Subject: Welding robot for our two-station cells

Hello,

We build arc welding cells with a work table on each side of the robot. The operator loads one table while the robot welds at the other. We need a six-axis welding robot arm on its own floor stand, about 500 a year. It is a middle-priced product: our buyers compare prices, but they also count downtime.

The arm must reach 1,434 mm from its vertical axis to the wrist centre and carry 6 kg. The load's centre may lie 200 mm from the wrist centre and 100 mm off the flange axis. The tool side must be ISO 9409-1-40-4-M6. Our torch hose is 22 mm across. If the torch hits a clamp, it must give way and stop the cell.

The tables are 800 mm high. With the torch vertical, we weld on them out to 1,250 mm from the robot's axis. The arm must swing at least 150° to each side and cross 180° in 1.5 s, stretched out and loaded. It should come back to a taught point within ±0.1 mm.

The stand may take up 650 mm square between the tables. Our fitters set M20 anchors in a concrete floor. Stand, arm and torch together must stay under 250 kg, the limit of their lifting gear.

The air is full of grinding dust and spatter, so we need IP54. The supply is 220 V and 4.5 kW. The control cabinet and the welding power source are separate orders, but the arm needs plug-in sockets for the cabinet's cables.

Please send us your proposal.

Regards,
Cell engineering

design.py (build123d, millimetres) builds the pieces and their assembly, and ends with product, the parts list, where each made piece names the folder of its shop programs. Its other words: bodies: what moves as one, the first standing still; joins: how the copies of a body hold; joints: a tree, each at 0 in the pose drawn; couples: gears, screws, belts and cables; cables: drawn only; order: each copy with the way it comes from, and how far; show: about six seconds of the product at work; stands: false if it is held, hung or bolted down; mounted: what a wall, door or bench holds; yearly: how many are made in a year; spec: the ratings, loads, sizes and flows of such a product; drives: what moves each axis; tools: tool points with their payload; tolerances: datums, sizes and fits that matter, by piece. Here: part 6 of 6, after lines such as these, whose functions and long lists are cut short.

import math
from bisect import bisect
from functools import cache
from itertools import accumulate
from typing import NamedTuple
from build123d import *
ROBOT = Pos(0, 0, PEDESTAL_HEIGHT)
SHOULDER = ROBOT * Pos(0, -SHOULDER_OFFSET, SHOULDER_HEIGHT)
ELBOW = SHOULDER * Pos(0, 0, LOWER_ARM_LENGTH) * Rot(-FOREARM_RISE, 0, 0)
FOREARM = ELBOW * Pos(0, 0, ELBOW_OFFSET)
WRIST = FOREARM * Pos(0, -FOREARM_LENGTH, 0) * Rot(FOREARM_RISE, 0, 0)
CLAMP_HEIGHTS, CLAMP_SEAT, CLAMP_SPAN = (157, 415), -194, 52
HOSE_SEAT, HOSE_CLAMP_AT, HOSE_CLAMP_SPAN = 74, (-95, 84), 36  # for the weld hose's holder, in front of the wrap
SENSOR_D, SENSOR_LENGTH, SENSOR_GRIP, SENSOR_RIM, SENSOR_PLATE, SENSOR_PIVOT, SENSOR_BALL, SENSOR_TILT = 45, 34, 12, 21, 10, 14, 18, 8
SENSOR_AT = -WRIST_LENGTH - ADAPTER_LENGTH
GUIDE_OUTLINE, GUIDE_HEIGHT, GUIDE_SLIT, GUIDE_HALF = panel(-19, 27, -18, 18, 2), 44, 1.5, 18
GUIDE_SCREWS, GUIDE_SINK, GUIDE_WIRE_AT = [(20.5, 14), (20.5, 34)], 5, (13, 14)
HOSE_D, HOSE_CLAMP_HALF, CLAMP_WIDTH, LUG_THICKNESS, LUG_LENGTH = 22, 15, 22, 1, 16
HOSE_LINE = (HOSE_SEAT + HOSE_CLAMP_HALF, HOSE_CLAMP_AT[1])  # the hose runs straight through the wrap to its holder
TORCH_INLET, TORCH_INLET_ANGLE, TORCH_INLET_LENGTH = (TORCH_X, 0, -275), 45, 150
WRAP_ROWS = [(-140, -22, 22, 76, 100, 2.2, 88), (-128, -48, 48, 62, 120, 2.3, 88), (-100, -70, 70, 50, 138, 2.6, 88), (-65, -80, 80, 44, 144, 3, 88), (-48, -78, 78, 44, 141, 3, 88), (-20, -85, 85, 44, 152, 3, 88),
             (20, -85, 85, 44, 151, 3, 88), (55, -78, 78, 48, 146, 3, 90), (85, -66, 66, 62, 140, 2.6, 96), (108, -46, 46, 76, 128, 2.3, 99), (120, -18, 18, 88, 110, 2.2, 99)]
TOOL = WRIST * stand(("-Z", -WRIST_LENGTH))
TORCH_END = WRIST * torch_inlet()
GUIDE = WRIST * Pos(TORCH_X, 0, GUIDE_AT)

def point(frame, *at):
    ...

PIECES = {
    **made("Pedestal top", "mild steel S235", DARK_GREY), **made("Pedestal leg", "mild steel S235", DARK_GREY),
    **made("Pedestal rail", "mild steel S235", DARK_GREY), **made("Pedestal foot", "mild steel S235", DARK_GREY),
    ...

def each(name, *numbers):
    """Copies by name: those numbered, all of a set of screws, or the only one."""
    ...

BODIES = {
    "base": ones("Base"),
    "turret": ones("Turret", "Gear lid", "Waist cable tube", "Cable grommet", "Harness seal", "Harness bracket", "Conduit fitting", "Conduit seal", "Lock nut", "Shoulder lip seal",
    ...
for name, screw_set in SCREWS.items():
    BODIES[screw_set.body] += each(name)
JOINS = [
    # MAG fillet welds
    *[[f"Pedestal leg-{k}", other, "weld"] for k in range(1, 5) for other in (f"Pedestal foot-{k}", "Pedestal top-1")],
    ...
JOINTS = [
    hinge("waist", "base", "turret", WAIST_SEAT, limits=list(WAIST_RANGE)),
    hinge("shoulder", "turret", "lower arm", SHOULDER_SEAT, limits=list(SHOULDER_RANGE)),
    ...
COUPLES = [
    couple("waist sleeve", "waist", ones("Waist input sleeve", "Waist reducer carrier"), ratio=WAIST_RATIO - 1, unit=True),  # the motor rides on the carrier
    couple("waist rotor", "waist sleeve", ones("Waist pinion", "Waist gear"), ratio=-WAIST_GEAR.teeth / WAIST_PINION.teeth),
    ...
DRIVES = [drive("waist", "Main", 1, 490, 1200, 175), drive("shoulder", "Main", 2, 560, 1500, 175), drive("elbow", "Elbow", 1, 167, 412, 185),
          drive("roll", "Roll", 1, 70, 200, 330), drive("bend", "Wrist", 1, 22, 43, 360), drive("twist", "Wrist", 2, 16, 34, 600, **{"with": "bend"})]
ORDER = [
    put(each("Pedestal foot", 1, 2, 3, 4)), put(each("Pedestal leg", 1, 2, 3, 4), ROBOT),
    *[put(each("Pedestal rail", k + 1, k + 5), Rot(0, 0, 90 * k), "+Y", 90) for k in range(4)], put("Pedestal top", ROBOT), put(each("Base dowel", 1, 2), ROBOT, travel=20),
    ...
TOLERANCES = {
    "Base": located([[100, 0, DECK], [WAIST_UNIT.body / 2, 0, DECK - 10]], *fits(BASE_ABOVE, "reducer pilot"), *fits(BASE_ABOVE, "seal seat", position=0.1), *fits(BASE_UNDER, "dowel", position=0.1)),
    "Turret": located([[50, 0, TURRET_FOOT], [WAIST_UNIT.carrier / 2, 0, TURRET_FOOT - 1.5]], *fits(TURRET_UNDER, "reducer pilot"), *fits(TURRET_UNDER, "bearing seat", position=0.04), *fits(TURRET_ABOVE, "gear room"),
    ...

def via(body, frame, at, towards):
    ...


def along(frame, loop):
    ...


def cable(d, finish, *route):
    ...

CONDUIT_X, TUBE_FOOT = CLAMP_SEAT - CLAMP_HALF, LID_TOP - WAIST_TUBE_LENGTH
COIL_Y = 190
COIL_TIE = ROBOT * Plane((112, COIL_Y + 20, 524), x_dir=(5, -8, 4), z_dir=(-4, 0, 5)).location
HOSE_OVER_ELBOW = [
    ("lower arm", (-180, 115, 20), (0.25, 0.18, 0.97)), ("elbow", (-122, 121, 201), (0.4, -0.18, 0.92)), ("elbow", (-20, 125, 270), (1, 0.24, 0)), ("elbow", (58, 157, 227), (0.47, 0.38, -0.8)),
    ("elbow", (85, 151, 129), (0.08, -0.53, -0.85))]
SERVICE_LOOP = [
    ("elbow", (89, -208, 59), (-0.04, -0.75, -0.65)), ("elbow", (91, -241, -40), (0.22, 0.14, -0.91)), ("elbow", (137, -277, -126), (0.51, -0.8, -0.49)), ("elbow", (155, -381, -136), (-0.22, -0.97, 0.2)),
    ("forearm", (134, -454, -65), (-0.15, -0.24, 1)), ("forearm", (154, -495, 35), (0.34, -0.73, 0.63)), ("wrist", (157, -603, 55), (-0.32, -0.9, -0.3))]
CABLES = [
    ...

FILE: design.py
    # Weld hose: from the floor to a coil of spare length behind the waist motor, up the arm beside the conduit, and straight through the wrap to its holder.
    # From there a service loop of 880 hangs free to the torch, which is 760 away at most: it allows the whole bend, and roll and twist half a turn together. Its ties on the arm are left off
    cable(HOSE_D, "black rubber", *(via("base", Pos(), (x, y, HOSE_D / 2), towards) for x, y, towards in ((0, 1000, "+X"), (290, 1080, "+X"), (410, 920, "-Y"), (260, 750, "-X"))),
          via("base", Pos(), (90, 520, 110), (-0.3, -1, 0.8)), via("base", ROBOT, (45, 345, 60), "+Z"),
          *(via("turret", ROBOT, (x, COIL_Y + y, z), towards) for x, y, z, towards in (
              (140, 40, 430, "+Z"), (60, 40, 530, "-X"), (-25, 36, 445, "-Z"), (55, 30, 365, "+X"), (140, 24, 455, "+Z"), (58, 18, 552, "-X"), (-45, 14, 450, "-Z"), (50, 8, 345, "+X"),
              (145, 2, 470, "+Z"), (66, -4, 574, "-X"), (-75, -40, 490, (-0.5, -0.6, -1)))),
          via("turret", ROBOT, (-175, 45, 318), (-1, -0.8, 0)), via("turret", ROBOT, (-252, -25, 400), (0, -0.5, 1)), via("lower arm", SHOULDER, (CONDUIT_X - 8, 48, CLAMP_HEIGHTS[0] + 30), "+Z"),
          via("lower arm", SHOULDER, (CONDUIT_X + 4, 52, CLAMP_HEIGHTS[1]), "+Z"), *along(ELBOW, HOSE_OVER_ELBOW),
          *(via("elbow", ELBOW, (HOSE_LINE[0], y, HOSE_LINE[1]), "-Y") for y in (70, HOSE_CLAMP_AT[0] - CLAMP_WIDTH / 2)), *along(ELBOW, SERVICE_LOOP), via("torch", TORCH_END, (0, 0, TORCH_INLET_LENGTH), "-Z")),
    # Lead of the collision sensor
    cable(4, "black rubber", via("flange", WRIST, (SENSOR_D / 2, 0, SENSOR_AT - 15), "+X"), via("torch", WRIST, (36, -24, -235), "-Z"), via("torch", WRIST, (70, -26, -274), "+X"),
          via("torch", WRIST, (98, -16, -235), "+Z"), via("torch", TORCH_END, (0, -12, 132), (0, 1, 0.6))),
    # Strap round the coil
    cable(6, "black rubber", *(via("turret", COIL_TIE, (x, y, 0), towards) for x, y, towards in (
        (0, -14, "+X"), (26, -14, "+X"), (40, 0, "+Y"), (26, 14, "-X"), (-26, 14, "-X"), (-40, 0, "-Y"), (-26, -14, "+X"), (-1, -14, "+X")))),
    # Tie round the wrap
    cable(1.5, "zinc steel", *(via("elbow", ELBOW, (x, y, WRAP_ROWS[4][0]), towards) for x, y, towards in (
        (58, -72, (1, -0.6, 0)), (88, -79, "+X"), (131, -63, (0.8, 0.6, 0)), (142, 0, "+Y"), (131, 63, (-0.8, 0.6, 0)), (88, 79, "-X"), (58, 72, (-1, -0.6, 0))))),
    # Liner for filler wire, not yet cut to length
    cable(4, "#3a2f2c plastic", via("torch", TORCH_END, (0, 14, TORCH_INLET_LENGTH), (0, 0.3, -1)), via("torch", TORCH_END, (0, 22, 70), "-Z"),
          *(via("torch", GUIDE, (*GUIDE_WIRE_AT, z), "-Z") for z in (GUIDE_HEIGHT, 0)), via("torch", GUIDE, (21, 10, -50), (0.05, 0, -1)), via("torch", GUIDE, (25, 10, -250), (0.08, 0, -1))),
    *[cable(1.5, "blackened steel", via("forearm", FOREARM, (x, -280, 78), (lean, 0, 1)), via("forearm", FOREARM, (x + 0.6 * lean * high, -280, 78 + high), (lean / 3, 0, 1)))
      for x, lean, high in ((-76, -0.2, 140), (-62, 0.55, 112))],
]

product = {
    "name": "Six-axis arc welding robot arm",
    "yearly": 500,
    "pieces": PIECES,
    "bodies": BODIES,
    "joins": JOINS,
    "joints": JOINTS,
    "couples": COUPLES,
    "drives": DRIVES,
    "tools": [{"on": "Tool flange-1", "at": point(TOOL), "payload_kg": 6}],
    "cables": CABLES,
    "order": ORDER,
    "show": [
        {"move": {"waist": -75, "shoulder": 25, "elbow": 15, "roll": 35, "bend": -45, "twist": 60}, "seconds": 1.2},
        {"move": {"waist": -45, "shoulder": 42, "elbow": -8, "roll": 20, "bend": -35, "twist": 90}, "seconds": 1.4, "steady": True},
        {"move": {"waist": 95, "shoulder": 20, "elbow": 20, "roll": -35, "bend": -50, "twist": -60}, "seconds": 1.4},
        {"move": {"waist": 60, "shoulder": 38, "elbow": -2, "roll": -20, "bend": -35, "twist": -90}, "seconds": 1.4, "steady": True},
        {"move": {"waist": 0, "shoulder": 0, "elbow": 0, "roll": 0, "bend": 0, "twist": 0}, "seconds": 1.1}],
    "tolerances": TOLERANCES,
    "stands": False,
    "mounted": each("Pedestal foot", 1, 2, 3, 4),
    "spec": {"grams": 222000, "volts": 220, "watts": 4500, "ip": 54, "mates": [["Tool flange-1", "PCD 40"]]},
}
